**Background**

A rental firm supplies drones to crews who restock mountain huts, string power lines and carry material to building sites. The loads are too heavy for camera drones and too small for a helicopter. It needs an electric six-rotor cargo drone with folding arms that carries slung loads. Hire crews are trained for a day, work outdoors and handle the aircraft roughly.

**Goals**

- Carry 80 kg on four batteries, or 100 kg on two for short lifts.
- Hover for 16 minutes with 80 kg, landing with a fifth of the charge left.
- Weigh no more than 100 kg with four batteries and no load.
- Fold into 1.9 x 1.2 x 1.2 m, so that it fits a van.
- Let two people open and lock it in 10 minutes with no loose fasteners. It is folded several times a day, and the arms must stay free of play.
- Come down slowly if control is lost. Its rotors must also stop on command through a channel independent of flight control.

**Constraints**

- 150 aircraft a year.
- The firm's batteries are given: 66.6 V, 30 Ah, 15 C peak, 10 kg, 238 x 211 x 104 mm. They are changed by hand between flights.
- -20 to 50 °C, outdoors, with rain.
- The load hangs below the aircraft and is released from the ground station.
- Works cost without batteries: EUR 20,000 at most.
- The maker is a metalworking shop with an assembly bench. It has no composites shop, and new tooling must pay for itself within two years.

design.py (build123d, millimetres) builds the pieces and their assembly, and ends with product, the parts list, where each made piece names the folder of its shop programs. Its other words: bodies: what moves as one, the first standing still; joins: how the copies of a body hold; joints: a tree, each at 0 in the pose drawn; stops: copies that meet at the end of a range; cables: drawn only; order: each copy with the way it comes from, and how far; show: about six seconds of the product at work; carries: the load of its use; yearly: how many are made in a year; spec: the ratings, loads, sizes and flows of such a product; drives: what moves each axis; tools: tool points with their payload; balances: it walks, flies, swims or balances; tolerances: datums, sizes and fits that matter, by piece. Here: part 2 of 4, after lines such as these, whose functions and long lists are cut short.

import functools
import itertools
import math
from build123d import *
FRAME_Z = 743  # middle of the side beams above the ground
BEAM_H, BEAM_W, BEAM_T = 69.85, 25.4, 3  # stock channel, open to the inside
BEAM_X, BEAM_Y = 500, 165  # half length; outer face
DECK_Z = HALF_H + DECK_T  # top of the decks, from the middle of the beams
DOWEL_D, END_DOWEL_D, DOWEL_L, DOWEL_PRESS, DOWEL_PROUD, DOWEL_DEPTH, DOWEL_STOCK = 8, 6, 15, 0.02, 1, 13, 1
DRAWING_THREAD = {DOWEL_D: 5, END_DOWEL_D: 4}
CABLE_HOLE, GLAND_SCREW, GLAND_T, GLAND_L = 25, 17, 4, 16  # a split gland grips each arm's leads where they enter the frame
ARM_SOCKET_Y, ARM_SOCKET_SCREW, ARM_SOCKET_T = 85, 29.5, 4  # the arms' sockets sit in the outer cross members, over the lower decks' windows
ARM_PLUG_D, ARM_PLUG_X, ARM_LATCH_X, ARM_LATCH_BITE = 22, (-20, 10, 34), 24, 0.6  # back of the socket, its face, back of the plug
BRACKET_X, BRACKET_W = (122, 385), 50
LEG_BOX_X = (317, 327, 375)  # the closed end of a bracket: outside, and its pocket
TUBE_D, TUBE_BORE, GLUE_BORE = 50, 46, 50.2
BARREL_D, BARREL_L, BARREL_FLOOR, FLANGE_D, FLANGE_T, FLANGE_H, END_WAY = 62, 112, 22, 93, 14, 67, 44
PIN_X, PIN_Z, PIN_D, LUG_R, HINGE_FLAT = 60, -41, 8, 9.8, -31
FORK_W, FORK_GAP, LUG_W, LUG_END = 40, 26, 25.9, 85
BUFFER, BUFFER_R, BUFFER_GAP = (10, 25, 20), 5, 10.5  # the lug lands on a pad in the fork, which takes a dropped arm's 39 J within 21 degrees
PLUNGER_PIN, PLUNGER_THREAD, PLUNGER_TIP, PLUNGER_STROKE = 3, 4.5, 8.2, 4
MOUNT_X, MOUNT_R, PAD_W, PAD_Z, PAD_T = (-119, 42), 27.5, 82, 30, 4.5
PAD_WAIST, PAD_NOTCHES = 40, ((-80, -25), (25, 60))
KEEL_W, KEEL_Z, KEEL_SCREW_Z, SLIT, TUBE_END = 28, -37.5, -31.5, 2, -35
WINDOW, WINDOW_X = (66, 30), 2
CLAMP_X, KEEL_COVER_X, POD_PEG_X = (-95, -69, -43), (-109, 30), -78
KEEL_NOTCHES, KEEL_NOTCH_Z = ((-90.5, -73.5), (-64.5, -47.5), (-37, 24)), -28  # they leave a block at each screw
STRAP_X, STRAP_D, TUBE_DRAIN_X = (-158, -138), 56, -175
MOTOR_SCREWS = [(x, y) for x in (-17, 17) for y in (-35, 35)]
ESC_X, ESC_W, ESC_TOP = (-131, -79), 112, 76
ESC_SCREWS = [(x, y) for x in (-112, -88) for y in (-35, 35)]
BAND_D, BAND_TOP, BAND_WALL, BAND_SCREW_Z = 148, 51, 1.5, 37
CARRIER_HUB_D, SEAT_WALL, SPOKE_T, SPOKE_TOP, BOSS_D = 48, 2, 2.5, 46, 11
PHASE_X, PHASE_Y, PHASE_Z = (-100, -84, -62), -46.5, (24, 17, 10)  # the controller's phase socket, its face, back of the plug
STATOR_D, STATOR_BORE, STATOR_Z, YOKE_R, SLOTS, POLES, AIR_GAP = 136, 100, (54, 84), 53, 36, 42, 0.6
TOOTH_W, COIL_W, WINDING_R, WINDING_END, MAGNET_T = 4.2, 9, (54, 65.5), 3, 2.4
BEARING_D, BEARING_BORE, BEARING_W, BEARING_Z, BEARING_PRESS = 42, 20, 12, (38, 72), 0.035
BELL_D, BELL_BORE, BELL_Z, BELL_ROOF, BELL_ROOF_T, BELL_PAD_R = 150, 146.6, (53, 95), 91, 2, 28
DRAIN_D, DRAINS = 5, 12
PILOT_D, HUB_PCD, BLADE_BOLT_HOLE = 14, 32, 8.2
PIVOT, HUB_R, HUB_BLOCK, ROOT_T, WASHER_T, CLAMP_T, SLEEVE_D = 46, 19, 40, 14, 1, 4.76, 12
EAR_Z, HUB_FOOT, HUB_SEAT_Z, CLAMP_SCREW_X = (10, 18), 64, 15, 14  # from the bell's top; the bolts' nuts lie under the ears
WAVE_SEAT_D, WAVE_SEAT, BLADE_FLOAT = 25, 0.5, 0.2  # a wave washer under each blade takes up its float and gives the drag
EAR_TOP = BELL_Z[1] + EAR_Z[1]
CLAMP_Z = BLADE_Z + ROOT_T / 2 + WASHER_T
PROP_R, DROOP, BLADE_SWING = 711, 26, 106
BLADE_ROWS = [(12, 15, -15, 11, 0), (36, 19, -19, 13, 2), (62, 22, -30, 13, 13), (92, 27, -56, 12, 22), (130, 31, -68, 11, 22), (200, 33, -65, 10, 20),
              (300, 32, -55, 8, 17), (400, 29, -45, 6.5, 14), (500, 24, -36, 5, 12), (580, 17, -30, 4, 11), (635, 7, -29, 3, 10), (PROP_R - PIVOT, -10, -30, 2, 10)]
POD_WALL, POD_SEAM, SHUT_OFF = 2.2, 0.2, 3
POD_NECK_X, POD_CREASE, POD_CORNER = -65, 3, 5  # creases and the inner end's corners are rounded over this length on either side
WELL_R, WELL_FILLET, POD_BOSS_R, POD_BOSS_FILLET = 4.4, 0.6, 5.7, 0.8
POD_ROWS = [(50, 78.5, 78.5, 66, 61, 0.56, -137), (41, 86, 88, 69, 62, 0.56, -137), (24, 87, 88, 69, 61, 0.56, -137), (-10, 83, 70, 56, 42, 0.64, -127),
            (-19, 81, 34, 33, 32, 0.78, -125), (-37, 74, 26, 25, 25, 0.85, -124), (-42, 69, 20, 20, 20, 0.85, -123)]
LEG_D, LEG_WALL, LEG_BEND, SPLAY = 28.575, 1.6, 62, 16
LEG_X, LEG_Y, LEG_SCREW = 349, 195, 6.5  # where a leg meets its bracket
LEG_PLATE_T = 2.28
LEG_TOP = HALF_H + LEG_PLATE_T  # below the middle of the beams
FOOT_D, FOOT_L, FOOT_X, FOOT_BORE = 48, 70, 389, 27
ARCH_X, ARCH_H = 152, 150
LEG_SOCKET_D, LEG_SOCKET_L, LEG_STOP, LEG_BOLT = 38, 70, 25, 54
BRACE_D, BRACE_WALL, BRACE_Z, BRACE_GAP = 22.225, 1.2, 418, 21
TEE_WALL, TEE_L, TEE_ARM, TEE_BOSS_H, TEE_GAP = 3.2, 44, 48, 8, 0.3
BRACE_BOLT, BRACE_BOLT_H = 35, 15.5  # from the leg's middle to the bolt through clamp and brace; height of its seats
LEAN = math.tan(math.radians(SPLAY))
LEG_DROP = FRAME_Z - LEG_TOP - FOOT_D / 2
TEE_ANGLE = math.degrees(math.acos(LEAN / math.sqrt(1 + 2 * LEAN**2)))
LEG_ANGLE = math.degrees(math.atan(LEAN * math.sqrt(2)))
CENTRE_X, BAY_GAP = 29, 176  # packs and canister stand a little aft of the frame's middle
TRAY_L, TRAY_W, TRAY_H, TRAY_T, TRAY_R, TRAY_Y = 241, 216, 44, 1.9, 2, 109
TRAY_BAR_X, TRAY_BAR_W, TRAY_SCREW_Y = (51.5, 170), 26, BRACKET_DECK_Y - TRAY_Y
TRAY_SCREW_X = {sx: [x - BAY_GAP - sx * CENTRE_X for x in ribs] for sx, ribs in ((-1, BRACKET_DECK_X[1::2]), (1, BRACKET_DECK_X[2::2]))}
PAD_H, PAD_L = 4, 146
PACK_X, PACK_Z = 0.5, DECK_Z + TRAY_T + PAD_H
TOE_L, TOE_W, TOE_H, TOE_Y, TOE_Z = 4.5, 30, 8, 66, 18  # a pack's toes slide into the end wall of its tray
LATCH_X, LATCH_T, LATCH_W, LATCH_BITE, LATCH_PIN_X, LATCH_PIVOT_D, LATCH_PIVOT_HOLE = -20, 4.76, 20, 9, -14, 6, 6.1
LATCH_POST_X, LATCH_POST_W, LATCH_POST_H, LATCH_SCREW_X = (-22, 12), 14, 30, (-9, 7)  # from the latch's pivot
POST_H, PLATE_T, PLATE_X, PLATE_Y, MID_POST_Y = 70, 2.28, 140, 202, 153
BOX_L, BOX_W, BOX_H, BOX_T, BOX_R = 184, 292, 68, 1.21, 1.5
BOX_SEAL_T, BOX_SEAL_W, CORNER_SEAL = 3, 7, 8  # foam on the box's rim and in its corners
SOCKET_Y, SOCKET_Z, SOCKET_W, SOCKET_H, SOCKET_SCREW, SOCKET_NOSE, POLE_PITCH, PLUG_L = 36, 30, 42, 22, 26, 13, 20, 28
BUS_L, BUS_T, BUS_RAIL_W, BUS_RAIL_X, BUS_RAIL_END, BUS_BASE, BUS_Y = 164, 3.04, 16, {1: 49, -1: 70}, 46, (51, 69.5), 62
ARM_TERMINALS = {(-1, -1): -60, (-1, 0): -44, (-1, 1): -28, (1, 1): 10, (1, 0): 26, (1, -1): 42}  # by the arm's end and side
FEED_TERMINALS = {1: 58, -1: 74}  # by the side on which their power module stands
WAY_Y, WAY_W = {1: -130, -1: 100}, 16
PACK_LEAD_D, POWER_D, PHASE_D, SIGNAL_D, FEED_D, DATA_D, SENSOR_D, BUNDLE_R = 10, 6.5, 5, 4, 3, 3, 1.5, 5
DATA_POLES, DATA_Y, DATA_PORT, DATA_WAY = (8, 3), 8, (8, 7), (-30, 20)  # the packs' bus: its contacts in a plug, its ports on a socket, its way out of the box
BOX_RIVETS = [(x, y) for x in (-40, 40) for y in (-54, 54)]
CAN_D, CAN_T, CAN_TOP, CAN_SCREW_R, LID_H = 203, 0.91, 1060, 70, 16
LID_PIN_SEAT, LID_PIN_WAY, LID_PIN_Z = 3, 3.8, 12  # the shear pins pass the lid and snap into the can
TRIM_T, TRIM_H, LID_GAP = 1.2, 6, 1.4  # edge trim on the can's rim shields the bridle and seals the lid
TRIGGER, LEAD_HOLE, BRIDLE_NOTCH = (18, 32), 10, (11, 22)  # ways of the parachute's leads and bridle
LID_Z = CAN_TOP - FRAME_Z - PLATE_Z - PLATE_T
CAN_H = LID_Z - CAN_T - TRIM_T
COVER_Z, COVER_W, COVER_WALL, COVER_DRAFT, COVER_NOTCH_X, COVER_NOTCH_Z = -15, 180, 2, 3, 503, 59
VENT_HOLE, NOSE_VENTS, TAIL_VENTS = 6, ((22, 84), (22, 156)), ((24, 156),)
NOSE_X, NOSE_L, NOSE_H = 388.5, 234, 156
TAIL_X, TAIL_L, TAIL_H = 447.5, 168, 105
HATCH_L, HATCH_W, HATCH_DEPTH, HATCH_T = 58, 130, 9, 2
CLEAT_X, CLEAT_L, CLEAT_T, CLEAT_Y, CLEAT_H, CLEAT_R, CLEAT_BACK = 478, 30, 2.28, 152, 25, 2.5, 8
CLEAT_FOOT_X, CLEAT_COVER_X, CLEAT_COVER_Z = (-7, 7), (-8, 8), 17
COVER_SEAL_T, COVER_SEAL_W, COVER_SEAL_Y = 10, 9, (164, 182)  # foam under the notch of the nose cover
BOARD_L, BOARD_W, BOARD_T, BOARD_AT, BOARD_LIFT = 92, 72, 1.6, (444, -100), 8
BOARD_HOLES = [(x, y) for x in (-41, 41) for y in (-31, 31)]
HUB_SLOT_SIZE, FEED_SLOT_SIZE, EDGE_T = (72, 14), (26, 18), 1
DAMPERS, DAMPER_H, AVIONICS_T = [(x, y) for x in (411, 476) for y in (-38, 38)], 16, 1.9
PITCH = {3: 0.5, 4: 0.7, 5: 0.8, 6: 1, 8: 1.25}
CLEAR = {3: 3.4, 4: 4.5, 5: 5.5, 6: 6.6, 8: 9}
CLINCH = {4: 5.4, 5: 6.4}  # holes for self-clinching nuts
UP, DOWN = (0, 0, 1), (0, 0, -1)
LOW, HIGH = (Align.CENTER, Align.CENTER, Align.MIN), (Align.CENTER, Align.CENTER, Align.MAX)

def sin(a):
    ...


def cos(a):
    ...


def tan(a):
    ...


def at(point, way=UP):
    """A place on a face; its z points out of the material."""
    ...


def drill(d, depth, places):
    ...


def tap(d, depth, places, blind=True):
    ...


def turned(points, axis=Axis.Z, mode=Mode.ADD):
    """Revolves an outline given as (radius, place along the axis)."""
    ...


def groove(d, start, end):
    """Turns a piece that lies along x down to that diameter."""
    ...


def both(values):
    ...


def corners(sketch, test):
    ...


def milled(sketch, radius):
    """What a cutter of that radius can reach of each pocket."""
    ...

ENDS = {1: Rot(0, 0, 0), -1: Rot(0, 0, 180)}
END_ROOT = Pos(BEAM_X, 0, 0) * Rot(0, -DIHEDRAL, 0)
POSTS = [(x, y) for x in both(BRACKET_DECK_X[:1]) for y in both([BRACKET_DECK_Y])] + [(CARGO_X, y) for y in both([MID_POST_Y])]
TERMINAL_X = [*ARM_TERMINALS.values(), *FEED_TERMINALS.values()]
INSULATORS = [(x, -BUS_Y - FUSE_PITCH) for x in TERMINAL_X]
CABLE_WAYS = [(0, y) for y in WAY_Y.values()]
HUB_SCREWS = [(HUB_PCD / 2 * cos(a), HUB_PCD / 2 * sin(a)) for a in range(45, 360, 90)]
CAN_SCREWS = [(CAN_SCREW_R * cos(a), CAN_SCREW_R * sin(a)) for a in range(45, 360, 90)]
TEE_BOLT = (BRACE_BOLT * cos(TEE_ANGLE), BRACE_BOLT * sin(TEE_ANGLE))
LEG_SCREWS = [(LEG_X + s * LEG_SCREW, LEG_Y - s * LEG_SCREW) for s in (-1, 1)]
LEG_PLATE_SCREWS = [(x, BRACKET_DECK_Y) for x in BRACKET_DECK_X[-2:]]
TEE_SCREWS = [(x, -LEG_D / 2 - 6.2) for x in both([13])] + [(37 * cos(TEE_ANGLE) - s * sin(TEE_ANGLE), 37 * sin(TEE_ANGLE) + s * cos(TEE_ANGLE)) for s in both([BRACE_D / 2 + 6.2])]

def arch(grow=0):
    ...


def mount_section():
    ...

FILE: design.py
def make_motor_mount():
    start, end = MOUNT_X
    with BuildPart() as mount:
        extrude(Plane.YZ.offset(start) * mount_section(), amount=end - start)
        Box(-4 * start, SLIT, -KEEL_Z, align=HIGH, mode=Mode.SUBTRACT)
        drill(TUBE_D, TUBE_END - start, [at((start, 0, 0), (-1, 0, 0))])
        turned([(0, start), (TUBE_D / 2 + 0.6, start), (TUBE_D / 2, start + 0.6), (0, start + 0.6)], Axis.X, Mode.SUBTRACT)
        with BuildSketch(Plane.XZ):  # the leads leave the tube by these windows
            with Locations((WINDOW_X, 0)):
                RectangleRounded(*WINDOW, 8)
            for a, b in KEEL_NOTCHES:
                with Locations(((a + b) / 2, KEEL_NOTCH_Z - 15)):
                    RectangleRounded(b - a, 30, 8)
        extrude(amount=MOUNT_R + 1, both=True, mode=Mode.SUBTRACT)
        with BuildSketch(Plane.XY.offset(PAD_Z)):
            for a, b in PAD_NOTCHES:
                with Locations(*[((a + b) / 2, y) for y in both([PAD_WAIST / 2 + 20])]):
                    RectangleRounded(b - a, 40, 8)
        extrude(amount=-PAD_T - 1, mode=Mode.SUBTRACT)
        drill(CLEAR[5], KEEL_W / 2, [at((x, KEEL_W / 2, KEEL_SCREW_Z), (0, 1, 0)) for x in CLAMP_X])
        tap(5, KEEL_W / 2, [at((x, -KEEL_W / 2, KEEL_SCREW_Z), (0, -1, 0)) for x in CLAMP_X], blind=False)
        tap(4, KEEL_W / 2, [at((x, s * KEEL_W / 2, KEEL_SCREW_Z), (0, s, 0)) for x in KEEL_COVER_X for s in (-1, 1)], blind=False)
        drill(CLEAR[5], PAD_T, [at((x, y, PAD_Z)) for x, y in MOTOR_SCREWS])
        drill(CLEAR[4], PAD_T, [at((x, y, PAD_Z)) for x, y in ESC_SCREWS])
        tap(5, 8, [at((POD_PEG_X, 0, PAD_Z))], blind=False)
    return mount.part


def make_stator_carrier():
    """A hub for the bearings, a ring for the stator and an outer band, joined by spokes; air and the phase leads pass between them."""
    seat, band, ring = (BEARING_D - BEARING_PRESS) / 2, BAND_D / 2, STATOR_BORE / 2 - 0.03
    low, high, top = BEARING_Z[0] + BEARING_W, BEARING_Z[1], BEARING_Z[1] + BEARING_W
    spokes = [math.degrees(math.atan2(y, x)) for x, y in MOTOR_SCREWS]
    with BuildPart() as carrier:
        turned([(seat + 0.5, PAD_Z), (band, PAD_Z), (band, BAND_TOP), (YOKE_R, BAND_TOP), (YOKE_R, STATOR_Z[0]), (ring, STATOR_Z[0]), (ring, top - 1), (ring - 1, top),
                (seat + 0.5, top), (seat, top - 0.5), (seat, high), (seat - 2, high), (seat - 2, low), (seat, low), (seat, BEARING_Z[0] - 1), (seat + 0.5, BEARING_Z[0] - 2)])
        with BuildSketch(Plane.XY.offset(SPOKE_TOP)):  # room for the winding
            Circle(STATOR_D / 2)
            Circle(YOKE_R, mode=Mode.SUBTRACT)
        extrude(amount=STATOR_Z[0] - SPOKE_TOP, mode=Mode.SUBTRACT)
        with BuildSketch(Plane.XY.offset(PAD_Z), mode=Mode.PRIVATE) as lower:
            Circle(band - BAND_WALL)
            Circle(CARRIER_HUB_D / 2 + 0.5, mode=Mode.SUBTRACT)
            with Locations(*[(0, y) for y in both([band + 3])]):  # bosses for the covers' screws
                Circle(13, mode=Mode.SUBTRACT)
            for angle, screw in zip(spokes, MOTOR_SCREWS):
                Rectangle(band, SPOKE_T + 1, rotation=angle, align=(Align.MIN, Align.CENTER), mode=Mode.SUBTRACT)
                SlotCenterPoint((0, 0), screw, BOSS_D, mode=Mode.SUBTRACT)
        extrude(milled(lower.sketch, 6.5), amount=BAND_TOP - PAD_Z, dir=UP, mode=Mode.SUBTRACT)
        with BuildSketch(Plane.XY.offset(BAND_TOP), mode=Mode.PRIVATE) as upper:
            Circle(STATOR_BORE / 2 - SEAT_WALL)
            Circle(CARRIER_HUB_D / 2, mode=Mode.SUBTRACT)
            for angle in (0, 180, *spokes):
                Rectangle(band, SPOKE_T, rotation=angle, align=(Align.MIN, Align.CENTER), mode=Mode.SUBTRACT)
        extrude(milled(upper.sketch, 6.5), amount=top - BAND_TOP, dir=UP, mode=Mode.SUBTRACT)
        tap(5, 13, [at((x, y, PAD_Z), DOWN) for x, y in MOTOR_SCREWS])
        tap(4, 7.5, [at((0, s * band, BAND_SCREW_Z), (0, s, 0)) for s in (-1, 1)])
    return carrier.part


def make_motor_bell():
    (rim, top), r, roof = BELL_Z, BELL_D / 2, BELL_ROOF + BELL_ROOF_T
    with BuildPart() as bell:
        turned([(BELL_BORE / 2 + 0.5, rim), (r, rim), (r, roof - 1.5), (r - 1.5, roof), (BELL_PAD_R + 6, roof), (BELL_PAD_R, top), (PILOT_D / 2, top), (PILOT_D / 2, BELL_ROOF),
                (BELL_BORE / 2 - 1.5, BELL_ROOF), (BELL_BORE / 2 - 1.5, STATOR_Z[1]), (BELL_BORE / 2, STATOR_Z[1]), (BELL_BORE / 2, rim + 0.5)])
        drill(CLEAR[5], top - BELL_ROOF, [at((x, y, top)) for x, y in HUB_SCREWS])
        drill(DRAIN_D, 6, [Rot(0, 0, 360 * k / DRAINS) * at((r, 0, BELL_ROOF - 3.2), (1, 0, 0)) for k in range(DRAINS)])  # they throw out warm air and rain
    return bell.part


def make_motor_shaft():
    foot, seat, r = BEARING_Z[0] + 0.4, BEARING_Z[1] + BEARING_W, BEARING_BORE / 2
    with BuildPart() as shaft:
        turned([(0, foot), (r - 0.6, foot), (r, foot + 0.6), (r, seat), (12.5, seat), (12.5, seat + 1), (21, seat + 1), (21, BELL_ROOF), (PILOT_D / 2 - 0.02, BELL_ROOF),
                (PILOT_D / 2 - 0.02, BELL_Z[1] + 4.4), (PILOT_D / 2 - 0.6, BELL_Z[1] + 5), (0, BELL_Z[1] + 5)])
        tap(8, 16, [at((0, 0, foot), DOWN)])
        drill(10, 34, [at((0, 0, BELL_Z[1] + 5))])
        tap(5, BELL_ROOF - seat - 1, [at((x, y, BELL_ROOF)) for x, y in HUB_SCREWS], blind=False)
    return shaft.part


def ring(outside, bore, height):
    with BuildPart() as plain:
        Cylinder(outside / 2, height, align=LOW)
        Hole(bore / 2)
    return plain.part


def make_bearing_spacer():
    """Lapped to suit its two bearings, so that the shaft's screw draws them to a light preload; it grows with heat as the carrier does."""
    return ring(25, BEARING_BORE + 0.2, BEARING_Z[1] - BEARING_Z[0] - BEARING_W)


def make_shaft_cap():
    return ring(25, 8.5, 3)


def make_blade_sleeve():
    """The bolt is drawn tight on it, and the blade turns round it."""
    return ring(SLEEVE_D - 0.05, BLADE_BOLT_HOLE, CLAMP_Z - EAR_TOP + WAVE_SEAT)


def make_propeller_hub():
    height, (under, ear) = CLAMP_Z - BELL_Z[1], EAR_Z
    with BuildPart() as hub:
        with BuildSketch(Plane.XY.offset(under)):
            SlotCenterToCenter(2 * PIVOT, 2 * HUB_R)
        extrude(amount=ear - under)
        with BuildSketch():
            Circle(HUB_FOOT / 2)
            Rectangle(HUB_FOOT, 2 * HUB_R, mode=Mode.INTERSECT)
        extrude(amount=under)
        Box(HUB_BLOCK, 2 * HUB_R, height, align=LOW)
        drill(PILOT_D, 7, [at((0, 0, 0), DOWN)])
        drill(CLEAR[5], height, [at((x, y, height)) for x, y in HUB_SCREWS])
        drill(9.5, height - HUB_SEAT_Z, [at((x, y, height)) for x, y in HUB_SCREWS])
        drill(BLADE_BOLT_HOLE, ear - under, [at((x, 0, ear)) for x in both([PIVOT])])
        drill(WAVE_SEAT_D, WAVE_SEAT, [at((x, 0, ear)) for x in both([PIVOT])])
        tap(5, 10, [at((x, 0, height)) for x in both([CLAMP_SCREW_X])])
        drill(9, 2 * HUB_R, [at((0, HUB_R, ear + 6), (0, 1, 0))])
    return hub.part


def make_blade_clamp():
    with BuildPart() as plate:
        with BuildSketch():
            SlotCenterToCenter(2 * PIVOT, 2 * HUB_R)
            Circle(5, mode=Mode.SUBTRACT)
            with Locations(*[(x, 0) for x in both([26])]):
                SlotOverall(18, 10, rotation=90, mode=Mode.SUBTRACT)
            with Locations(*[(x, 0) for x in both([CLAMP_SCREW_X])]):
                Circle(CLEAR[5] / 2, mode=Mode.SUBTRACT)
        extrude(amount=CLAMP_T)
        drill(BLADE_BOLT_HOLE, CLAMP_T, [at((x, 0, CLAMP_T)) for x in both([PIVOT])])
    return plate.part


def pod_plan(row, corner):
    """The pod's outline at one height, as the control points of its curves. Its ends are a little pointed, for the draft of the two halves."""
    z, reach, b, c, d, full, end = row
    shaft, neck, heel, tip = Vector(0, b, z), Vector(POD_NECK_X, c, z), Vector(end + 0.06 * d, d, z), Vector(end, 0, z)
    before, after = (heel + (p - heel).normalized() * corner for p in (neck, tip))
    front, rear, middle = shaft + (POD_CREASE, 0), shaft + (neck - shaft).normalized() * POD_CREASE, (shaft + neck) / 2
    nose = [Vector(reach, 0, z), Vector(reach - 0.04 * full * b, full * b, z), Vector(full * reach, b, z), front]
    half = [nose, [front, shaft, rear], [rear, middle], [middle, neck], [neck, before], [before, heel, after], [after, tip]]
    return half + [[Vector(p.X, -p.Y, z) for p in curve] for curve in half]


def pod_body(rows, corner, run_out=0):
    """A solid that runs straight from outline to outline, with a tangent blend at each; run_out carries both ends on to that height."""
    bands, last = [], rows[0]
    for above, row, below in zip(rows, rows[1:], rows[2:]):
        start, end = ([u + (v - u) * POD_CREASE / math.hypot(other[0] - row[0], other[2] - row[2]) for u, v in zip(row, other)] for other in (above, below))
        bands += [[last, start], [start, row, end]]
        last = end
    bands.append([last, rows[-1]])
    if run_out:
        bands = [[(run_out, *rows[0][1:]), rows[0]], *bands, [rows[-1], (-run_out, *rows[-1][1:])]]
    skin = [Face.make_bezier_surface(list(net)) for band in bands for net in zip(*[pod_plan(row, corner) for row in band])]
    ends = [Face(Wire([Edge.make_bezier(*curve) for curve in pod_plan(row, corner)])) for row in (bands[0][0], bands[-1][-1])]
    return Solid(Shell(skin + ends))


def pod_screws(side):
    places = [(x, KEEL_W / 2, KEEL_SCREW_Z) for x in KEEL_COVER_X] + [(0, BAND_D / 2, BAND_SCREW_Z)]
    return [at((x, side * (y + POD_WALL), z), (0, side, 0)) for x, y, z in places]


@functools.cache
def pod_forms():
    """The left half's outside less its screw wells, and the room inside less the bosses; the room runs out at the top, the keel and the tube."""
    inner, screws = [], pod_screws(1)
    for k, (z, reach, b, c, d, full, end) in enumerate(POD_ROWS):
        near = [(POD_ROWS[i], POD_ROWS[i + 1]) for i in (k - 1, k) if 0 <= i < len(POD_ROWS) - 1]
        normals = [Vector(p[0] - q[0], q[2] - p[2]).normalized() for p, q in near]
        shift = sum(normals, Vector()) * (POD_WALL / (1 + normals[0].dot(normals[-1]))) if len(near) == 2 else Vector(POD_WALL * 1.2, 0)
        inner.append((z - shift.Y, reach - POD_WALL * 1.1, b - shift.X, c - shift.X, d - shift.X, full, end + POD_WALL))
    with BuildPart() as well:
        Cone(WELL_R, WELL_R + 1, 30, align=LOW)
        fillet(well.edges().group_by(Axis.Z)[0], WELL_FILLET)
    with BuildPart() as outside:
        add(pod_body(POD_ROWS, POD_CORNER))
        for z, inward in ((POD_ROWS[0][0], -1), (POD_ROWS[-1][0], 1)):  # both rims lean, so that the mould shuts on a slope
            split(bisect_by=Plane(origin=(0, 0, z), z_dir=(0, -sin(SHUT_OFF), inward * cos(SHUT_OFF))))
        with Locations(*screws):
            add(well.part, mode=Mode.SUBTRACT)
    with BuildPart() as room:
        add(pod_body(inner, POD_CORNER - POD_WALL, run_out=110))
        for screw in screws:
            with Locations(screw * Pos(0, 0, -POD_WALL)):
                Cone(POD_BOSS_R, POD_BOSS_R + 1, 30, align=LOW, mode=Mode.SUBTRACT)
            fillet(room.edges(Select.NEW), POD_BOSS_FILLET)
        with Locations(*[screw * Pos(0, 0, -POD_WALL - 1) for screw in screws]):
            Cylinder(CLEAR[4] / 2, POD_WALL + 1, align=LOW)
        with Locations(at((MOUNT_X[0] + 4, 0, 0), (-1, 0, 0))):
            Cylinder(TUBE_D / 2 + 1, 80, align=LOW)
    return outside.part, room.part


def make_pod_cover_left():
    outside, room = pod_forms()
    with BuildPart() as cover:
        add(outside)
        add(room, mode=Mode.SUBTRACT)
        split(bisect_by=Plane(origin=(0, POD_SEAM, 0), z_dir=(0, 1, 0)))
    return cover.part


def make_pod_cover_right():
    left = make_pod_cover_left()
    with BuildPart() as cover:
        mirror(left, Plane.XZ)
    return cover.part


# ================================================================ landing gear
def leg_points():
    """Corners of the centre line in the frame's own plane, the skid along x."""
    corner, height = LEG_X + LEG_DROP * LEAN, LEG_DROP / cos(SPLAY)
    top = Vector(LEG_X, height)
    half = [top + (Vector(corner, 0) - top).normalized() * LEG_STOP, Vector(corner, 0), Vector(ARCH_X + ARCH_H, 0), Vector(ARCH_X, ARCH_H)]
    return half + [Vector(-p.X, p.Y) for p in half[::-1]]


def leg_plane(sy):
    return ENDS[sy] * Pos(0, LEG_Y + LEG_DROP * LEAN, -LEG_TOP - LEG_DROP) * Rot(90 + SPLAY, 0, 0)

def leg_socket_place(sx, sy):
    """z runs up the leg, from the middle of the mitred face."""
    return Pos(sx * LEG_X, sy * LEG_Y, -LEG_TOP) * Rot(0, 0, math.degrees(math.atan2(sy, sx))) * Rot(0, -LEG_ANGLE, 0)


def leg_bolt():
    return at((0, LEG_SOCKET_D / 2 - 1, -LEG_BOLT), (0, 1, 0))


def make_leg_frame():
    with BuildPart() as frame:
        with BuildLine() as path:
            FilletPolyline(*leg_points(), radius=LEG_BEND)
        with BuildSketch(Plane(origin=path.line @ 0, z_dir=path.line % 0)):
            Circle(LEG_D / 2)
            Circle(LEG_D / 2 - LEG_WALL, mode=Mode.SUBTRACT)
        sweep(path=path.line)
        drill(5.2, LEG_SOCKET_D, [leg_plane(1).inverse() * leg_socket_place(sx, 1) * leg_bolt() for sx in (-1, 1)])
    return frame.part


def make_leg_socket():
    r, bore = LEG_SOCKET_D / 2, LEG_D / 2 + 0.12
    face = Rot(0, LEG_ANGLE, 0)
    with BuildPart() as socket:
        turned([(0, 9), (r, 9), (r, 1 - LEG_SOCKET_L), (r - 1, -LEG_SOCKET_L), (bore + 0.6, -LEG_SOCKET_L), (bore, 0.6 - LEG_SOCKET_L), (bore, -LEG_STOP), (0, -LEG_STOP)])
        split(bisect_by=Plane(face), keep=Keep.BOTTOM)
        tap(6, 14, [face * at((0, y, 0)) for y in both([LEG_SCREW * math.sqrt(2)])])
        drill(5.2, LEG_SOCKET_D, [leg_bolt()])
        drill(11, 2, [Rot(0, 0, a) * leg_bolt() * Pos(0, 0, 2) for a in (0, 180)])
    return socket.part


def make_leg_plate():
    start, end = LEG_BOX_X[0] - 1, BRACKET_X[1] + 1
    with BuildPart() as plate:
        with BuildSketch():
            with Locations(((start + end) / 2, BEAM_Y + BRACKET_W / 2)):
                RectangleRounded(end - start, BRACKET_W, 3)
            with Locations(*LEG_SCREWS):
                Circle(CLEAR[6] / 2, mode=Mode.SUBTRACT)
            with Locations(*LEG_PLATE_SCREWS):
                Circle(CLEAR[5] / 2, mode=Mode.SUBTRACT)
        extrude(amount=LEG_PLATE_T / 2, both=True)
    return plate.part


BRACE_DROP = FRAME_Z - LEG_TOP - BRACE_Z
BRACE_L = round(2 * (LEG_Y + BRACE_DROP * LEAN - BRACE_GAP))
BRACE_END = LEG_Y + BRACE_DROP * LEAN - BRACE_L / 2


def make_cross_brace():
    with BuildPart() as brace:
        add(ring(BRACE_D, BRACE_D - 2 * BRACE_WALL, BRACE_L))
        drill(4.2, BRACE_D + 2, [at((BRACE_D / 2 + 1, 0, z), (1, 0, 0)) for z in (BRACE_BOLT - BRACE_END, BRACE_L + BRACE_END - BRACE_BOLT)])
    return brace.part


def tee_forms(side):
    """Outside and bores of a T-clamp's half: the leg along x, the brace slanted, the half on that side of z."""
    along = Rot(0, 0, TEE_ANGLE)
    with BuildPart() as branch:
        turned([(0, 0), (BRACE_D / 2 + TEE_WALL, 0), (BRACE_D / 2 + TEE_WALL, TEE_ARM), (0, TEE_ARM)], Axis.X)
        split(bisect_by=Plane(origin=(TEE_ARM, 0, 0), z_dir=(-cos(SHUT_OFF), 0, -side * sin(SHUT_OFF))))
    with BuildPart() as outside:
        turned([(0, -TEE_L / 2), (LEG_D / 2 + TEE_WALL, -TEE_L / 2), (LEG_D / 2 + TEE_WALL, TEE_L / 2), (0, TEE_L / 2)], Axis.X)
        for end in (-1, 1):
            split(bisect_by=Plane(origin=(end * TEE_L / 2, 0, 0), z_dir=(-end * cos(SHUT_OFF), 0, -side * sin(SHUT_OFF))))
        add(along * branch.part)
        with Locations(*[at((x, y, 0), (0, 0, side)) for x, y in TEE_SCREWS]):
            Cone(4.7, 4.4, TEE_BOSS_H, align=LOW)
        with Locations(at((*TEE_BOLT, 0), (0, 0, side))):
            Cone(5.6, 5, BRACE_BOLT_H, align=LOW)
    with BuildPart() as bores:
        with Locations(Rot(0, 90, 0)):
            Cylinder(LEG_D / 2, TEE_L + 20)
        with Locations(along * Rot(0, 90, 0)):
            Cylinder(BRACE_D / 2, TEE_ARM + 10, align=LOW)
    return outside.part, bores.part


def tee_half(side, hole):
    outside, bores = tee_forms(side)
    with BuildPart() as half:
        add(outside)
        add(bores, mode=Mode.SUBTRACT)
        drill(hole, 2 * TEE_BOSS_H, [at((x, y, TEE_BOSS_H)) for x, y in TEE_SCREWS])
        drill(4.2, 2 * BRACE_BOLT_H, [at((*TEE_BOLT, BRACE_BOLT_H))])
        split(bisect_by=Plane(origin=(0, 0, side * TEE_GAP), z_dir=(0, 0, side)))
    return half.part


def make_brace_clamp_cap():
    return tee_half(1, 3.9)


def make_brace_clamp_base():
    return tee_half(-1, 3)


def foot_outline():
    r, half = FOOT_D / 2, [(FOOT_D / 2 - 4, FOOT_L / 2), (FOOT_D / 2, FOOT_L / 2 - 3)]
    for x in (21, 7):
        half += [(r, x + 3), (r - 3.5, x + 2), (r - 3.5, x - 2), (r, x - 3)]
    return half + [(r, -x) for r, x in half[::-1]]


def make_foot_sleeve():
    with BuildPart() as foot:
        turned([(FOOT_BORE / 2, FOOT_L / 2), *foot_outline(), (FOOT_BORE / 2, -FOOT_L / 2)], Axis.X)
    return foot.part


# ================================================================ bays, power box, parachute
def bent_section(points, thickness, radius):
    """A strip on the left of its outside corners, bent to the left at each."""
    with BuildSketch() as strip:
        path = [Vector(*p) for p in points]
        lefts = [Vector(a.Y - b.Y, b.X - a.X).normalized() for a, b in zip(path, path[1:])]
        inside = [p + (a + b) * (thickness / (1 + a.dot(b))) for p, a, b in zip(path, [lefts[0], *lefts], [*lefts, lefts[-1]])]
        with BuildLine():
            FilletPolyline(*path, radius=radius + thickness)
            FilletPolyline(*inside, radius=radius)
            Line(path[0], inside[0])
            Line(path[-1], inside[-1])
        make_face()
    return strip.sketch


TRAY_WINDOWS = [(TRAY_L / 2 - 2 + k * 76, 25) for k in (-1, 0, 1)]
TRAY_WINDOW, TRAY_RIM = (54, 22), 11


def tray_floor_cuts():
    edges = [-20, *(x + s * TRAY_BAR_W / 2 for x in TRAY_BAR_X for s in (-1, 1)), TRAY_L - TRAY_RIM]
    with BuildSketch() as cuts:
        for a, b in zip(edges[::2], edges[1::2]):
            with Locations(((a + b) / 2, 0)):
                RectangleRounded(b - a, TRAY_W - 2 * TRAY_RIM, 4)
        for a, b in zip(*TRAY_SCREW_X.values()):  # one tray suits the brackets' ribs fore and aft
            with Locations(*[((a + b) / 2, y) for y in both([TRAY_SCREW_Y])]):
                SlotOverall(b - a + CLEAR[5], CLEAR[5]) if a != b else Circle(CLEAR[5] / 2)
    return cuts.sketch


TOE_SLOT, TOE_SLOTS = (TOE_W + 3, TOE_H + 2), [(y, TRAY_T + PAD_H + TOE_Z - 0.5) for y in both([TOE_Y])]


def make_battery_tray():
    half, bend = TRAY_W / 2, TRAY_R + TRAY_T
    with BuildPart() as tray:
        extrude(Plane.YZ * bent_section([(-half, TRAY_H), (-half, 0), (half, 0), (half, TRAY_H)], TRAY_T, TRAY_R), amount=TRAY_L - bend - 2)
        extrude(Plane.XZ * bent_section([(TRAY_L - 10, 0), (TRAY_L, 0), (TRAY_L, TRAY_H)], TRAY_T, TRAY_R), amount=half - bend - 2, both=True)
        extrude(tray_floor_cuts(), amount=TRAY_T, mode=Mode.SUBTRACT)
        with BuildSketch(Plane.XZ):
            with Locations(*TRAY_WINDOWS):
                RectangleRounded(*TRAY_WINDOW, 2)
        extrude(amount=TRAY_W, both=True, mode=Mode.SUBTRACT)
        with BuildSketch(Plane.YZ.offset(TRAY_L)):
            with Locations(*TOE_SLOTS):
                RectangleRounded(*TOE_SLOT, 1)
        extrude(amount=-TRAY_T, mode=Mode.SUBTRACT)
    return tray.part


def make_pack_pad():
    with BuildPart() as pad:
        with BuildSketch():
            RectangleRounded(TRAY_BAR_W - 2, PAD_L, 4)
        extrude(amount=PAD_H)
    return pad.part


def make_latch_post():
    with BuildPart() as post:
        with BuildSketch():
            with Locations((sum(LATCH_POST_X) / 2, 0)):
                RectangleRounded(LATCH_POST_X[1] - LATCH_POST_X[0], LATCH_POST_W, 3)
        extrude(amount=LATCH_POST_H)
        tap(5, 9, [at((0, 0, LATCH_POST_H))])
        drill(PLUNGER_PIN + 0.2, 6, [at((LATCH_PIN_X, 0, LATCH_POST_H))])
        tap(5, 12, [at((x, 0, 0), DOWN) for x in LATCH_SCREW_X])
    return post.part


def make_pack_latch():
    """Turned into the pack's recess, it holds the pack down and keeps its toes in their slots; its plunger then drops into the post."""
    nose, tail = PACK_X + LATCH_BITE - LATCH_X, -LATCH_POST_X[0]
    with BuildPart() as latch:
        with BuildSketch():
            with Locations(((nose - tail) / 2, 0)):
                SlotOverall(nose + tail, LATCH_W)
        extrude(amount=LATCH_T)
        drill(LATCH_PIVOT_HOLE, LATCH_T, [at((0, 0, LATCH_T))])
        tap(6, LATCH_T, [at((LATCH_PIN_X, 0, LATCH_T))], blind=False)
    return latch.part


def box_floor_cuts():
    with BuildSketch() as cuts:
        with Locations(*CABLE_WAYS):
            RectangleRounded(BUS_L, WAY_W, 6)
        with Locations(*BOX_RIVETS):
            Circle(2.05)
        with Locations(*INSULATORS):
            Circle(CLEAR[5] / 2)
        with Locations(TRIGGER, DATA_WAY):
            Circle(LEAD_HOLE / 2)
    return cuts.sketch


def make_power_box():
    x, y, bend = BOX_L / 2, BOX_W / 2, BOX_R + BOX_T + 1
    with BuildPart() as box:
        extrude(Plane.YZ * bent_section([(-y, BOX_H), (-y, 0), (y, 0), (y, BOX_H)], BOX_T, BOX_R), amount=x - bend, both=True)
        extrude(Plane.XZ * bent_section([(-x, BOX_H), (-x, 0), (x, 0), (x, BOX_H)], BOX_T, BOX_R), amount=y - bend, both=True)
        extrude(box_floor_cuts(), amount=BOX_T, mode=Mode.SUBTRACT)
        with BuildSketch(Plane.YZ):
            with Locations(*[(y, SOCKET_Z) for y in both([SOCKET_Y])]):
                RectangleRounded(SOCKET_W, SOCKET_H, 3)
                with Locations(*[(y, 0) for y in both([SOCKET_SCREW])]):
                    Circle(CLEAR[3] / 2)
        extrude(amount=BOX_L, both=True, mode=Mode.SUBTRACT)
    return box.part


def bus_screws(pole):
    return [(x, y) for x in both([BUS_RAIL_X[pole]]) for y in both([SOCKET_Y])]


def busbar(pole):
    """The plus bar's base lies on the left, the minus bar's on the right."""
    near, far = BUS_BASE
    with BuildPart() as bar:
        with BuildSketch() as outline:
            with Locations((0, -pole * (near + far) / 2)):
                Rectangle(BUS_L, far - near)
            with Locations(*[(x, -pole * (far - BUS_RAIL_END) / 2) for x in both([BUS_RAIL_X[pole]])]):
                Rectangle(BUS_RAIL_W, far + BUS_RAIL_END)
            fillet(outline.vertices(), 1.5)
            with Locations(*bus_screws(pole)):
                Circle(CLEAR[6] / 2, mode=Mode.SUBTRACT)
        extrude(amount=BUS_T)
        drill(CLINCH[5], BUS_T, [at((x, -pole * BUS_Y, BUS_T)) for x in TERMINAL_X])
    return bar.part


def make_plus_busbar():
    return busbar(1)


def make_minus_busbar():
    return busbar(-1)


def make_box_seal():
    with BuildPart() as seal:
        with BuildSketch():
            RectangleRounded(BOX_L + 3, BOX_W + 3, 3)
            Rectangle(BOX_L + 3 - 2 * BOX_SEAL_W, BOX_W + 3 - 2 * BOX_SEAL_W, mode=Mode.SUBTRACT)
        extrude(amount=BOX_SEAL_T)
    return seal.part


def make_centre_plate():
    ear = 158
    with BuildPart() as plate:
        with BuildSketch() as outline:
            with BuildLine():
                for s in (-1, 1):
                    waist = CENTRE_X + s * (CAN_D / 2 + 3)
                    Polyline((s * 112, PLATE_Y), (s * PLATE_X, PLATE_Y), (s * PLATE_X, ear))
                    Polyline((s * 112, -PLATE_Y), (s * PLATE_X, -PLATE_Y), (s * PLATE_X, -ear))
                    FilletPolyline((s * PLATE_X, ear), (waist, ear - 8), (waist, 8 - ear), (s * PLATE_X, -ear), radius=10 if s > 0 else 50)
                    ThreePointArc((-112, s * PLATE_Y), (0, s * (MID_POST_Y + 14)), (112, s * PLATE_Y))
            make_face()
            fillet(corners(outline, lambda x, y: abs(x) > PLATE_X - 1), 5)
            with Locations(*POSTS):
                Circle(CLEAR[5] / 2, mode=Mode.SUBTRACT)
            with Locations((CENTRE_X + TRIGGER[0], TRIGGER[1])):
                Circle(LEAD_HOLE / 2, mode=Mode.SUBTRACT)
        extrude(amount=PLATE_T)
        drill(CLINCH[5], PLATE_T, [at((CENTRE_X + x, y, PLATE_T)) for x, y in CAN_SCREWS])
    return plate.part


CAN_CORNER, LID_CORNER, LID_PIN_ANGLES = 6, 1.5, (0, 120, 240)
LID_BORE = CAN_D + 2 * LID_GAP
LID_PINS = [Rot(0, 0, a) * at((LID_BORE / 2 + CAN_T, 0, 0), (1, 0, 0)) for a in LID_PIN_ANGLES]


def cup(d, height, corner):
    with BuildPart() as shell:
        revolve(Plane.XZ * bent_section([(0, 0), (d / 2, 0), (d / 2, height)], CAN_T, corner), Axis.Z)
    return shell.part


def make_parachute_can():
    with BuildPart() as can:
        add(cup(CAN_D, CAN_H, CAN_CORNER))
        drill(CLEAR[5], CAN_T, [at((x, y, CAN_T)) for x, y in CAN_SCREWS])
        drill(LEAD_HOLE, CAN_T, [at((*TRIGGER, CAN_T))])
        with Locations((0, 0, CAN_H)):
            Box(BRIDLE_NOTCH[0], CAN_D + 2, BRIDLE_NOTCH[1], align=HIGH, mode=Mode.SUBTRACT)
        drill(LID_PIN_SEAT, 6, [Pos(0, 0, LID_Z - LID_PIN_Z) * p for p in LID_PINS])
    return can.part


def make_parachute_lid():
    with BuildPart() as lid:
        add(cup(LID_BORE + 2 * CAN_T, LID_H, LID_CORNER))
        drill(LID_PIN_WAY, 4, [Pos(0, 0, LID_PIN_Z) * p for p in LID_PINS])
    return lid.part


# ================================================================ covers: x away from the packs, z up from the rim
def facet(point, heading, slope, wall):
    """Cuts away what lies outside a face through the point, on both sides; slope 90 is upright."""
    for side in (-1, 1) if heading % 180 else (1,):
        normal = Vector(cos(heading) * sin(slope), side * sin(heading) * sin(slope), cos(slope))
        split(bisect_by=Plane(origin=Vector(point[0], side * point[1], point[2]) - normal * wall, z_dir=normal), keep=Keep.BOTTOM)


def soften(part, radius):
    fillet([e for e in part.edges() if e.bounding_box().max.Z > 1], radius)


@functools.cache
def nose_body(wall=0):
    steep, shoulder = 90 - COVER_DRAFT, COVER_NOTCH_X - NOSE_X + 4
    with BuildPart() as wings:
        with Locations((NOSE_L / 2, 0, -30)):
            Box(NOSE_L + 40, 2 * COVER_W + 40, 30 + 127 - wall, align=LOW)
        facet((0, 0, 0), 180, steep, wall)
        facet((NOSE_L, 0, 0), 0, steep, wall)
        facet((0, COVER_W, 0), 90, steep, wall)
        facet((shoulder, COVER_W, 0), 60, steep, wall)
        facet((NOSE_L, 72, 0), 33, steep, wall)
        facet((0, COVER_W - 4, 86), 90, 21, wall)
        facet((shoulder, COVER_W - 4, 78), 24, 32, wall)
        soften(wings, 10 - wall)
    with BuildPart() as ridge:
        with Locations((NOSE_L / 2, 0, 28)):
            Box(NOSE_L + 40, 2 * COVER_W, NOSE_H - 28 - wall, align=LOW)
        facet((1, 0, 0), 180, steep, wall)
        facet((NOSE_L - 1, 0, 0), 0, steep, wall)
        facet((0, 46, NOSE_H), 90, 56, wall)
        facet((134, 46, NOSE_H), 70, 64, wall)
        facet((134, 0, NOSE_H), 0, 38, wall)
        fillet([e for e in ridge.edges() if e.bounding_box().max.Z > 29], 12 - wall)
        facet((NOSE_L - 1, 71, 0), 33, steep, wall)
    with BuildPart() as body:
        add(wings.part)
        add(ridge.part)
        fillet(body.edges(Select.NEW), 5 + wall)
        with Locations(Pos(17, 0, -20) * Rot(0, 4.5, 0)):  # a bead stiffens the wall behind the packs
            Cylinder(21.5 - wall, 125, align=LOW)
    return body.part


def hatch_outline(grow):
    """The recess at the front of the tail cover."""
    with BuildSketch() as outline:
        front, back = HATCH_W / 2 + grow + 8, HATCH_W / 2 - 14 + grow
        Polygon((-30, -front), (HATCH_L + grow, -back), (HATCH_L + grow, back), (-30, front), align=None)
        fillet(corners(outline, lambda x, y: x > 0), 18 + grow)
    return outline.sketch


def hatch_recess(wall):
    floor = TAIL_H - HATCH_DEPTH - wall
    recess = Solid.make_loft([(Plane.XY.offset(floor + rise) * hatch_outline(wall * 0.6 + flare)).wire() for rise, flare in ((0, 0), (14, 6))], ruled=True)
    return recess.fillet(4 + wall, [e for e in recess.edges().group_by(Axis.Z)[0] if e.center().X > -20])


@functools.cache
def tail_body(wall=0):
    with BuildPart() as body:
        for z in (-30, TAIL_H - wall):
            inset = wall + z * tan(COVER_DRAFT)
            with BuildSketch(Plane.XY.offset(z)) as plan:
                with Locations((TAIL_L / 2, 0)):
                    Rectangle(TAIL_L - 2 * inset, 2 * (COVER_W - inset))
                fillet(corners(plan, lambda x, y: x > TAIL_L / 2), 88 - inset)
                fillet(corners(plan, lambda x, y: x < 20), 16 - inset)
        loft()
        facet((TAIL_L - 62, 0, TAIL_H), 0, 17, wall)
        fillet([e for e in body.edges() if e.bounding_box().min.Z > 50], 11 - wall)
        add(hatch_recess(wall), mode=Mode.SUBTRACT)
        fillet(body.edges(Select.NEW), 3 - wall)
    return body.part


def cover_screws(start):
    z = DECK_Z + CLEAT_COVER_Z + COVER_WALL * sin(COVER_DRAFT) - COVER_Z
    return [at((CLEAT_X + x - start, s * (COVER_W - z * tan(COVER_DRAFT)), z), (0, s * cos(COVER_DRAFT), sin(COVER_DRAFT))) for x in CLEAT_COVER_X for s in (-1, 1)]


@functools.cache
def vents(body, points):
    """Places on a cover's top, over these points of its plan, on both sides."""
    hits = [max(body().find_intersection_points(Axis((x, y, 0), UP)), key=lambda hit: hit[0].Z) for x, side in points for y in both([side])]
    return [at(*hit) for hit in hits]


def cover(body, start, vent_points):
    with BuildPart() as shell:
        add(body())
        add(body(COVER_WALL), mode=Mode.SUBTRACT)
        split(bisect_by=Plane.XY)
        with Locations((COVER_NOTCH_X - start, 0, COVER_NOTCH_Z)):
            Box(300, 500, 100, align=(Align.MAX, Align.CENTER, Align.MAX), mode=Mode.SUBTRACT)
        tube = (END_ROOT * Pos(BARREL_L, 0, 0)).position
        extrude(Plane.YZ.offset(tube.X - start - 40) * Pos(0, tube.Z - COVER_Z) * arch(1.2), amount=80, mode=Mode.SUBTRACT)
        drill(CLEAR[4], 6, [p * Pos(0, 0, 1) for p in cover_screws(start)])
        drill(VENT_HOLE, 2 * COVER_WALL, [p * Pos(0, 0, 1) for p in vents(body, vent_points)])
    return shell.part


def make_nose_cover():
    return cover(nose_body, NOSE_X, NOSE_VENTS)


def make_tail_cover():
    return cover(tail_body, TAIL_X, TAIL_VENTS)


def make_tail_panel():
    with BuildPart() as panel:
        extrude(hatch_outline(-3), amount=HATCH_T)
        split(bisect_by=Plane.YZ.offset(9))
    return panel.part


CLEAT_REACH = COVER_W - COVER_WALL / cos(COVER_DRAFT) - (DECK_Z - COVER_Z) * tan(COVER_DRAFT) - CLEAT_Y
CLEAT_NUTS = [at((x, CLEAT_REACH - CLEAT_COVER_Z * tan(COVER_DRAFT), CLEAT_COVER_Z), (0, cos(COVER_DRAFT), sin(COVER_DRAFT))) for x in CLEAT_COVER_X]


def make_cover_cleat():
    with BuildPart() as cleat:
        extrude(Plane.YZ * bent_section([(-CLEAT_BACK, 0), (CLEAT_REACH, 0), (CLEAT_REACH - CLEAT_H * tan(COVER_DRAFT), CLEAT_H)], CLEAT_T, CLEAT_R), amount=CLEAT_L / 2, both=True)
        with BuildSketch():
            with Locations(*[(x, 0) for x in CLEAT_FOOT_X]):
                Circle(CLEAR[3] / 2)
        extrude(amount=CLEAT_T, mode=Mode.SUBTRACT)
        drill(CLINCH[4], CLEAT_T + 0.1, CLEAT_NUTS)
    return cleat.part


def make_cover_seal():
    inner, outer = COVER_SEAL_Y
    half = [(NOSE_X, outer), (CLEAT_X - CLEAT_L / 2, outer), (CLEAT_X - CLEAT_L / 2, inner), (NOSE_X + COVER_SEAL_W, inner)]
    with BuildPart() as seal:
        with BuildSketch():
            Polygon(*[(x, -y) for x, y in half], *half[::-1], align=None)
        extrude(amount=COVER_SEAL_T)
    return seal.part


def make_avionics_tray():
    with BuildPart() as tray:
        with BuildSketch() as outline:
            Polygon((403, -47), (486, -47), (486, 47), (403, 47), align=None)
            fillet(outline.vertices(), 6)
            with Locations(*DAMPERS):
                Circle(4, mode=Mode.SUBTRACT)
        extrude(amount=AVIONICS_T)
    return tray.part


def make_hub_board():
    with BuildPart() as board:
        with BuildSketch():
            Rectangle(BOARD_L, BOARD_W)
            with Locations(*BOARD_HOLES):
                Circle(1.6, mode=Mode.SUBTRACT)
        extrude(amount=BOARD_T)
    return board.part


# ================================================================ bought parts
HEADS = {"ISO7380": {3: (5.7, 1.65, 2), 4: (7.6, 2.2, 2.5), 5: (9.5, 2.75, 3), 8: (14, 4.4, 5)}, "ISO4762": {4: (7, 4, 3), 5: (8.5, 5, 4), 6: (10, 6, 5)}}


def hexagon(flats, height, z=0, mode=Mode.ADD):
    with BuildSketch(Plane.XY.offset(z)) as outline:
        RegularPolygon(flats / 2, 6, major_radius=False)
    extrude(outline.sketch, amount=height, mode=mode)


def make_screw(standard, d, length):
    head, high, key = HEADS[standard][d]
    top = [(head / 2, high * 0.15), (head * 0.43, high * 0.55), (key * 0.66, high)] if standard == "ISO7380" else [(head / 2, high * 0.9), (head * 0.45, high)]
    with BuildPart() as screw:
        turned([(0, -length), (d * 0.38, -length), (d / 2, d * 0.12 - length), (d / 2, 0), (head / 2, 0), *top, (0, high)])
        hexagon(key, high, high * 0.4, Mode.SUBTRACT)
    return screw.part


def make_set_screw(d, length):
    with BuildPart() as screw:
        turned([(0, -length), (d * 0.38, -length), (d / 2, d * 0.12 - length), (d / 2, 0), (0, 0)])
        hexagon(d / 2, -2.3, 0, Mode.SUBTRACT)
    return screw.part


def make_tapping_screw():
    with BuildPart() as screw:
        turned([(0, -16), (0.35, -16), (1.75, -13.2), (1.75, 0), (3.3, 0), (3.3, 1.7), (2.25, 2.9), (0, 2.9)])
    return screw.part


def make_lock_nut(d, flats, metal, height):
    with BuildPart() as nut:
        hexagon(flats, metal)
        Cylinder(flats * 0.46, height, align=LOW)
        Hole(d / 2)
    return nut.part


def make_clinch_nut(d, body):
    with BuildPart() as nut:
        turned([(d / 2, -0.9), (CLINCH[d] / 2, -0.9), (CLINCH[d] / 2, 0), (body / 2, 0), (body / 2, 2), (d / 2, 2)])
    return nut.part


def make_rivet(grip):
    with BuildPart() as rivet:
        turned([(0, 2.4), (2.4, 1.6), (3.5, 0), (2, 0), (2, -grip), (3.5, -grip), (2.4, -grip - 1.6), (0, -grip - 2.4)])
    return rivet.part


def make_shoulder_screw():
    with BuildPart() as screw:
        turned([(0, 5.5), (6.5, 5.5), (6.5, 0), (PIN_D / 2 - 0.015, 0), (PIN_D / 2 - 0.015, -FORK_W), (3, -FORK_W), (3, -FORK_W - 11), (0, -FORK_W - 11)])
        hexagon(4, 4, 2, Mode.SUBTRACT)
    return screw.part


def make_latch_screw():
    shoulder = -math.ceil(LATCH_T)
    with BuildPart() as screw:
        turned([(0, 3), (5.5, 3), (5.5, 0), (LATCH_PIVOT_D / 2 - 0.025, 0), (LATCH_PIVOT_D / 2 - 0.025, shoulder), (2.5, shoulder), (2.5, shoulder - 7), (0, shoulder - 7)])
        hexagon(3, 3, 0.5, Mode.SUBTRACT)
    return screw.part


def make_dowel(d):
    with BuildPart() as dowel:
        Cylinder(d / 2, DOWEL_L, align=LOW)
        chamfer(dowel.edges().filter_by(GeomType.CIRCLE), d / 10)
        drill(DRAWING_THREAD[d] - PITCH[DRAWING_THREAD[d]], 8, [at((0, 0, DOWEL_L))])
    return dowel.part


def make_plunger_case():
    with BuildPart() as case:
        turned([(0, -PLUNGER_THREAD), (3, -PLUNGER_THREAD), (3, 6), (0, 6)])
        hexagon(8, 3)
        drill(4.2, PLUNGER_STROKE + 2, [at((0, 0, -PLUNGER_THREAD), DOWN)])
        Hole(PLUNGER_PIN / 2 + 0.03)
    return case.part


def make_plunger_pin():
    r, collar = PLUNGER_PIN / 2, 2 - PLUNGER_THREAD
    with BuildPart() as pin:
        turned([(0, -PLUNGER_TIP), (r - 0.2, -PLUNGER_TIP), (r, 0.2 - PLUNGER_TIP), (r, -PLUNGER_THREAD), (2.07, -PLUNGER_THREAD), (2.07, collar), (r, collar), (r, 6), (3.5, 6), (3.5, 9),
                (6, 11), (6, 13), (0, 13.5)])
    return pin.part


def make_eye_bolt():
    with BuildPart() as bolt:
        turned([(0, -10), (2.5, -10), (2.5, 0), (6, 0), (6, 3), (3, 7), (0, 7)])
        with Locations(Pos(0, 0, 18) * Rot(0, 90, 0)):
            Torus(11.5, 2.2)
    return bolt.part


def make_spacer(flats, height, d, stud=0):
    with BuildPart() as spacer:
        hexagon(flats, height)
        drill(d, min(height, 12), [at((0, 0, height))])
        if stud:
            Cylinder(d / 2, stud, align=HIGH)
    return spacer.part


def make_shear_pin():
    barb = -2 * CAN_T - LID_GAP - 0.1
    with BuildPart() as pin:
        turned([(0, barb - 2.2), (1.1, barb - 2.2), (1.8, barb), (1.4, barb), (1.4, -1.4), (1.8, -1.1), (1.8, 0), (3, 0), (2.4, 0.9), (0, 0.9)])
    return pin.part


def make_rim_trim():
    outer, inner = CAN_D / 2, CAN_D / 2 - CAN_T
    with BuildPart() as trim:
        turned([(outer, 0), (outer, -TRIM_H), (outer + TRIM_T, -TRIM_H), (outer + TRIM_T, 0), (outer, TRIM_T), (inner, TRIM_T), (inner - TRIM_T, 0), (inner - TRIM_T, -TRIM_H), (inner, -TRIM_H), (inner, 0)])
        split(bisect_by=Plane.YZ.offset(BRIDLE_NOTCH[0] / 2))
    return trim.part


def make_corner_seal():
    with BuildPart() as strip:
        Box(CORNER_SEAL, CORNER_SEAL, POST_H - BOX_SEAL_T - BOX_T - BOX_R - 0.5, align=(Align.MAX, Align.MAX, Align.MIN))
    return strip.part


def make_blade_strap():
    with BuildPart() as strap:
        turned([(TUBE_D / 2, STRAP_X[0]), (STRAP_D / 2, STRAP_X[0]), (STRAP_D / 2, STRAP_X[1]), (TUBE_D / 2, STRAP_X[1])], Axis.X)
    return strap.part


def make_grommet(hole, bore, panel):
    with BuildPart() as grommet:
        r, lip = hole / 2, hole / 2 + 2
        turned([(bore / 2, -1.5), (lip, -1.5), (lip, 0), (r, 0), (r, panel), (lip, panel), (lip, panel + 1.5), (bore / 2, panel + 1.5)])
    return grommet.part


def make_vent():
    r = VENT_HOLE / 2
    with BuildPart() as vent:
        turned([(0, 1.8), (r + 1, 1.8), (r + 2, 0), (r, 0), (r, -COVER_WALL), (r + 0.7, -COVER_WALL), (r - 0.5, -COVER_WALL - 2), (1.5, -COVER_WALL - 2), (1.5, 1), (0, 1)])
    return vent.part


def make_fold_buffer():
    with BuildPart() as pad:
        Box(*BUFFER, align=(Align.MIN, Align.CENTER, Align.MAX))
        fillet(pad.edges().filter_by(Axis.Z).group_by(Axis.X)[0], BUFFER_R)
    return pad.part


def make_cable_gland():
    """Its two halves close round the sleeved leads behind the plug; z points into the frame."""
    with BuildPart() as gland:
        with BuildSketch():
            RectangleRounded(2 * GLAND_SCREW + 10, CABLE_HOLE + 1, 6)
        extrude(amount=GLAND_T)
        Cylinder(11, GLAND_L, align=LOW)
        Cylinder(CABLE_HOLE / 2 - 0.15, BEAM_T, align=HIGH)
        Hole(BUNDLE_R + POWER_D / 2)
        drill(CLEAR[4], GLAND_T, [at((x, 0, GLAND_T)) for x in both([GLAND_SCREW])])
    return gland.part


def make_edge_grommet(size, radius, panel, holes=()):
    """Lines an oblong hole in sheet; with holes it is a membrane that grips each cable."""
    with BuildPart() as grommet:
        for grow, low, high in ((0, 0, panel), (1.5, -1.5, 0), (1.5, panel, panel + 1.5)):
            with BuildSketch(Plane.XY.offset(low)):
                RectangleRounded(size[0] + 2 * grow, size[1] + 2 * grow, radius + grow)
                if not holes:
                    RectangleRounded(size[0] - 2 * EDGE_T, size[1] - 2 * EDGE_T, radius - EDGE_T, mode=Mode.SUBTRACT)
                for x, d in holes:
                    with Locations((x, 0)):
                        Circle(d / 2, mode=Mode.SUBTRACT)
            extrude(amount=high - low)
    return grommet.part


WAY_HOLES = [(x, POWER_D) for x in ARM_TERMINALS.values()] + [(x, FEED_D) for x in FEED_TERMINALS.values()]


def make_o_ring():
    with BuildPart() as seal:
        Torus(25.75, 0.75)
    return seal.part

def make_stator_core():
    r = STATOR_D / 2
    with BuildPart() as core:
        with BuildSketch(Plane.XY.offset(STATOR_Z[0])):
            Circle(YOKE_R)
            with PolarLocations((YOKE_R + r) / 2 - 1, SLOTS):
                Rectangle(r - YOKE_R, TOOTH_W)
            with PolarLocations(r - 0.95, SLOTS):
                Rectangle(1.6, 2 * TOOTH_W)
            Circle(STATOR_BORE / 2, mode=Mode.SUBTRACT)
        extrude(amount=STATOR_Z[1] - STATOR_Z[0])
    return core.part


def make_stator_winding():
    (low, high), (inner, outer) = STATOR_Z, WINDING_R
    with BuildPart() as winding:
        turned([(inner + 0.5, low - 2 * WINDING_END), (outer, low - 2 * WINDING_END), (outer, low - WINDING_END + 0.1), (inner + 0.5, low - WINDING_END + 0.1)])
        with PolarLocations((inner + outer) / 2, SLOTS), Locations((0, 0, (low + high) / 2)):
            Box(outer - inner, COIL_W, high - low + 2 * WINDING_END)
            Box(outer - inner + 1, TOOTH_W, high - low, mode=Mode.SUBTRACT)
    return winding.part


def make_magnet_ring():
    face = STATOR_D / 2 + AIR_GAP
    with BuildPart() as magnets:
        with BuildSketch(Plane.XY.offset(STATOR_Z[0])):
            Circle(BELL_BORE / 2 - 0.03)
            Circle(face + MAGNET_T, mode=Mode.SUBTRACT)
            with PolarLocations(face + MAGNET_T / 2, POLES):
                Rectangle(MAGNET_T + 0.02, 8)
        extrude(amount=STATOR_Z[1] - STATOR_Z[0])
    return magnets.part


ESC_PLUGS = [(-100, 48), (-120, -47), (-120, 47)]  # plus, minus, signal


def make_motor_controller():
    start, end = ESC_X
    with BuildPart() as case:
        with BuildSketch(Plane.YZ.offset(start)) as outline:
            with Locations((0, PAD_Z)):
                Rectangle(ESC_W, ESC_TOP - 10 - PAD_Z, align=(Align.CENTER, Align.MIN))
            chamfer(corners(outline, lambda x, y: y > PAD_Z + 1), 7)
        extrude(amount=end - start)
        with Locations(((start + end) / 2, 0, ESC_TOP - 10)), GridLocations(0, 8, 1, 12):
            Box(end - start - 6, 2.4, 10, align=LOW)
        with Locations(*[(x, y, PAD_Z) for x, y in ESC_PLUGS]):
            Cylinder(5.5, 4, align=HIGH)
        with Locations((PHASE_X[0], PHASE_Y, PAD_Z)):
            Box(PHASE_X[1] - PHASE_X[0], 10, PAD_Z - PHASE_Z[-1] + 4, align=(Align.MIN, Align.CENTER, Align.MAX))
        drill(5, 13, [at((PHASE_X[1], PHASE_Y, z), (1, 0, 0)) for z in PHASE_Z])
        drill(4, 8, [at((x, y, PAD_Z), DOWN) for x, y in ESC_SCREWS])
    return case.part


def make_phase_plug():
    with BuildPart() as plug:
        with BuildSketch(Plane.YZ.offset(PHASE_X[1])):
            with Locations((PHASE_Y, PHASE_Z[1])):
                RectangleRounded(10, PHASE_Z[0] - PHASE_Z[-1] + 8, 2)
        extrude(amount=PHASE_X[2] - PHASE_X[1])
        with Locations(*[at((PHASE_X[1], PHASE_Y, z), (-1, 0, 0)) for z in PHASE_Z]):
            Cylinder(2.515, 12, align=LOW)
    return plug.part


ARM_PINS = [(6, (-5, 3)), (6, (5, 3)), (5, (0, -5))]  # plus, minus, and the signal's three poles in one sleeve


def make_arm_socket():
    """The live half; its contacts lie deep in their holes. x = 0 is the cross member's inner face; a finger pulls the latch down to free the plug."""
    (back, face, _), arm, catch = ARM_PLUG_X, -ARM_PLUG_D / 2 - 0.2, ARM_LATCH_X
    with BuildPart() as socket:
        turned([(0, back), (13, back), (13, face), (0, face)], Axis.X)
        with BuildSketch(Plane.YZ):
            RectangleRounded(27, 2 * ARM_SOCKET_SCREW + 9, 4)
        extrude(amount=-ARM_SOCKET_T)
        with BuildSketch(Plane.XZ):
            barb = ARM_LATCH_BITE - ARM_PLUG_D / 2
            Polygon((face, arm), (face, arm - 1.5), (catch + 8, arm - 1.5), (catch + 8, arm), (catch + 3.5, arm), (catch + 1, barb), (catch, barb), (catch, arm), align=None)
        extrude(amount=2.5, both=True)
        for d, (y, z) in ARM_PINS:
            drill(d, 15, [at((face, y, z), (1, 0, 0))])
        drill(CLEAR[4], ARM_SOCKET_T, [at((0, 0, z), (1, 0, 0)) for z in both([ARM_SOCKET_SCREW])])
    return socket.part


def make_arm_plug():
    """Slim enough to be drawn out through frame, stub and hinge with its leads."""
    (_, face, back), r = ARM_PLUG_X, ARM_PLUG_D / 2
    with BuildPart() as plug:
        turned([(0, face), (r - 1, face), (r, face + 2), (r, back - 1), (r - 1, back), (0, back)], Axis.X)
        groove(ARM_PLUG_D - 2 * ARM_LATCH_BITE - 0.4, ARM_LATCH_X - 0.2, ARM_LATCH_X + 4)
        for d, (y, z) in ARM_PINS:
            with Locations(at((face, y, z), (-1, 0, 0))):
                Cylinder(d / 2 + 0.015, 14, align=LOW)
    return plug.part


def make_blade(hand):
    """Lift is toward +z; hand 1 turns counter-clockwise seen from there."""
    sections = []
    for x, lead, trail, thick, pitch in BLADE_ROWS:
        drop, blunt = -DROOP * (x / BLADE_ROWS[-1][0]) ** 2.6, min(1, max(0, (92 - x) / 56))
        faces = []
        for side in (1, -1):
            points = []
            for u in (0, 0.03, 0.12, 0.3, 0.5, 0.7, 0.88, 0.97, 1):
                half = thick * ((1 - blunt) * 1.3 * math.sqrt(u) * (1 - u) + blunt * math.sqrt(u * (1 - u)))
                y = lead + (trail - lead) * u
                points.append((x, hand * y, drop + y * tan(pitch) + side * half + (1 - blunt) * 0.14 * (lead - trail) * u * (1 - u)))
            faces.append(Edge.make_spline(points, parameters=list(range(9))))
        sections.append(Wire(faces))
    with BuildPart() as blade:
        add(Solid.make_loft(sections))
        with BuildSketch():
            with Locations((11, 0)):
                SlotCenterToCenter(22, 40)
        extrude(amount=ROOT_T / 2 + 0.01, both=True)
        drill(SLEEVE_D, 2 * ROOT_T, [at((0, 0, ROOT_T))])
    return blade.part
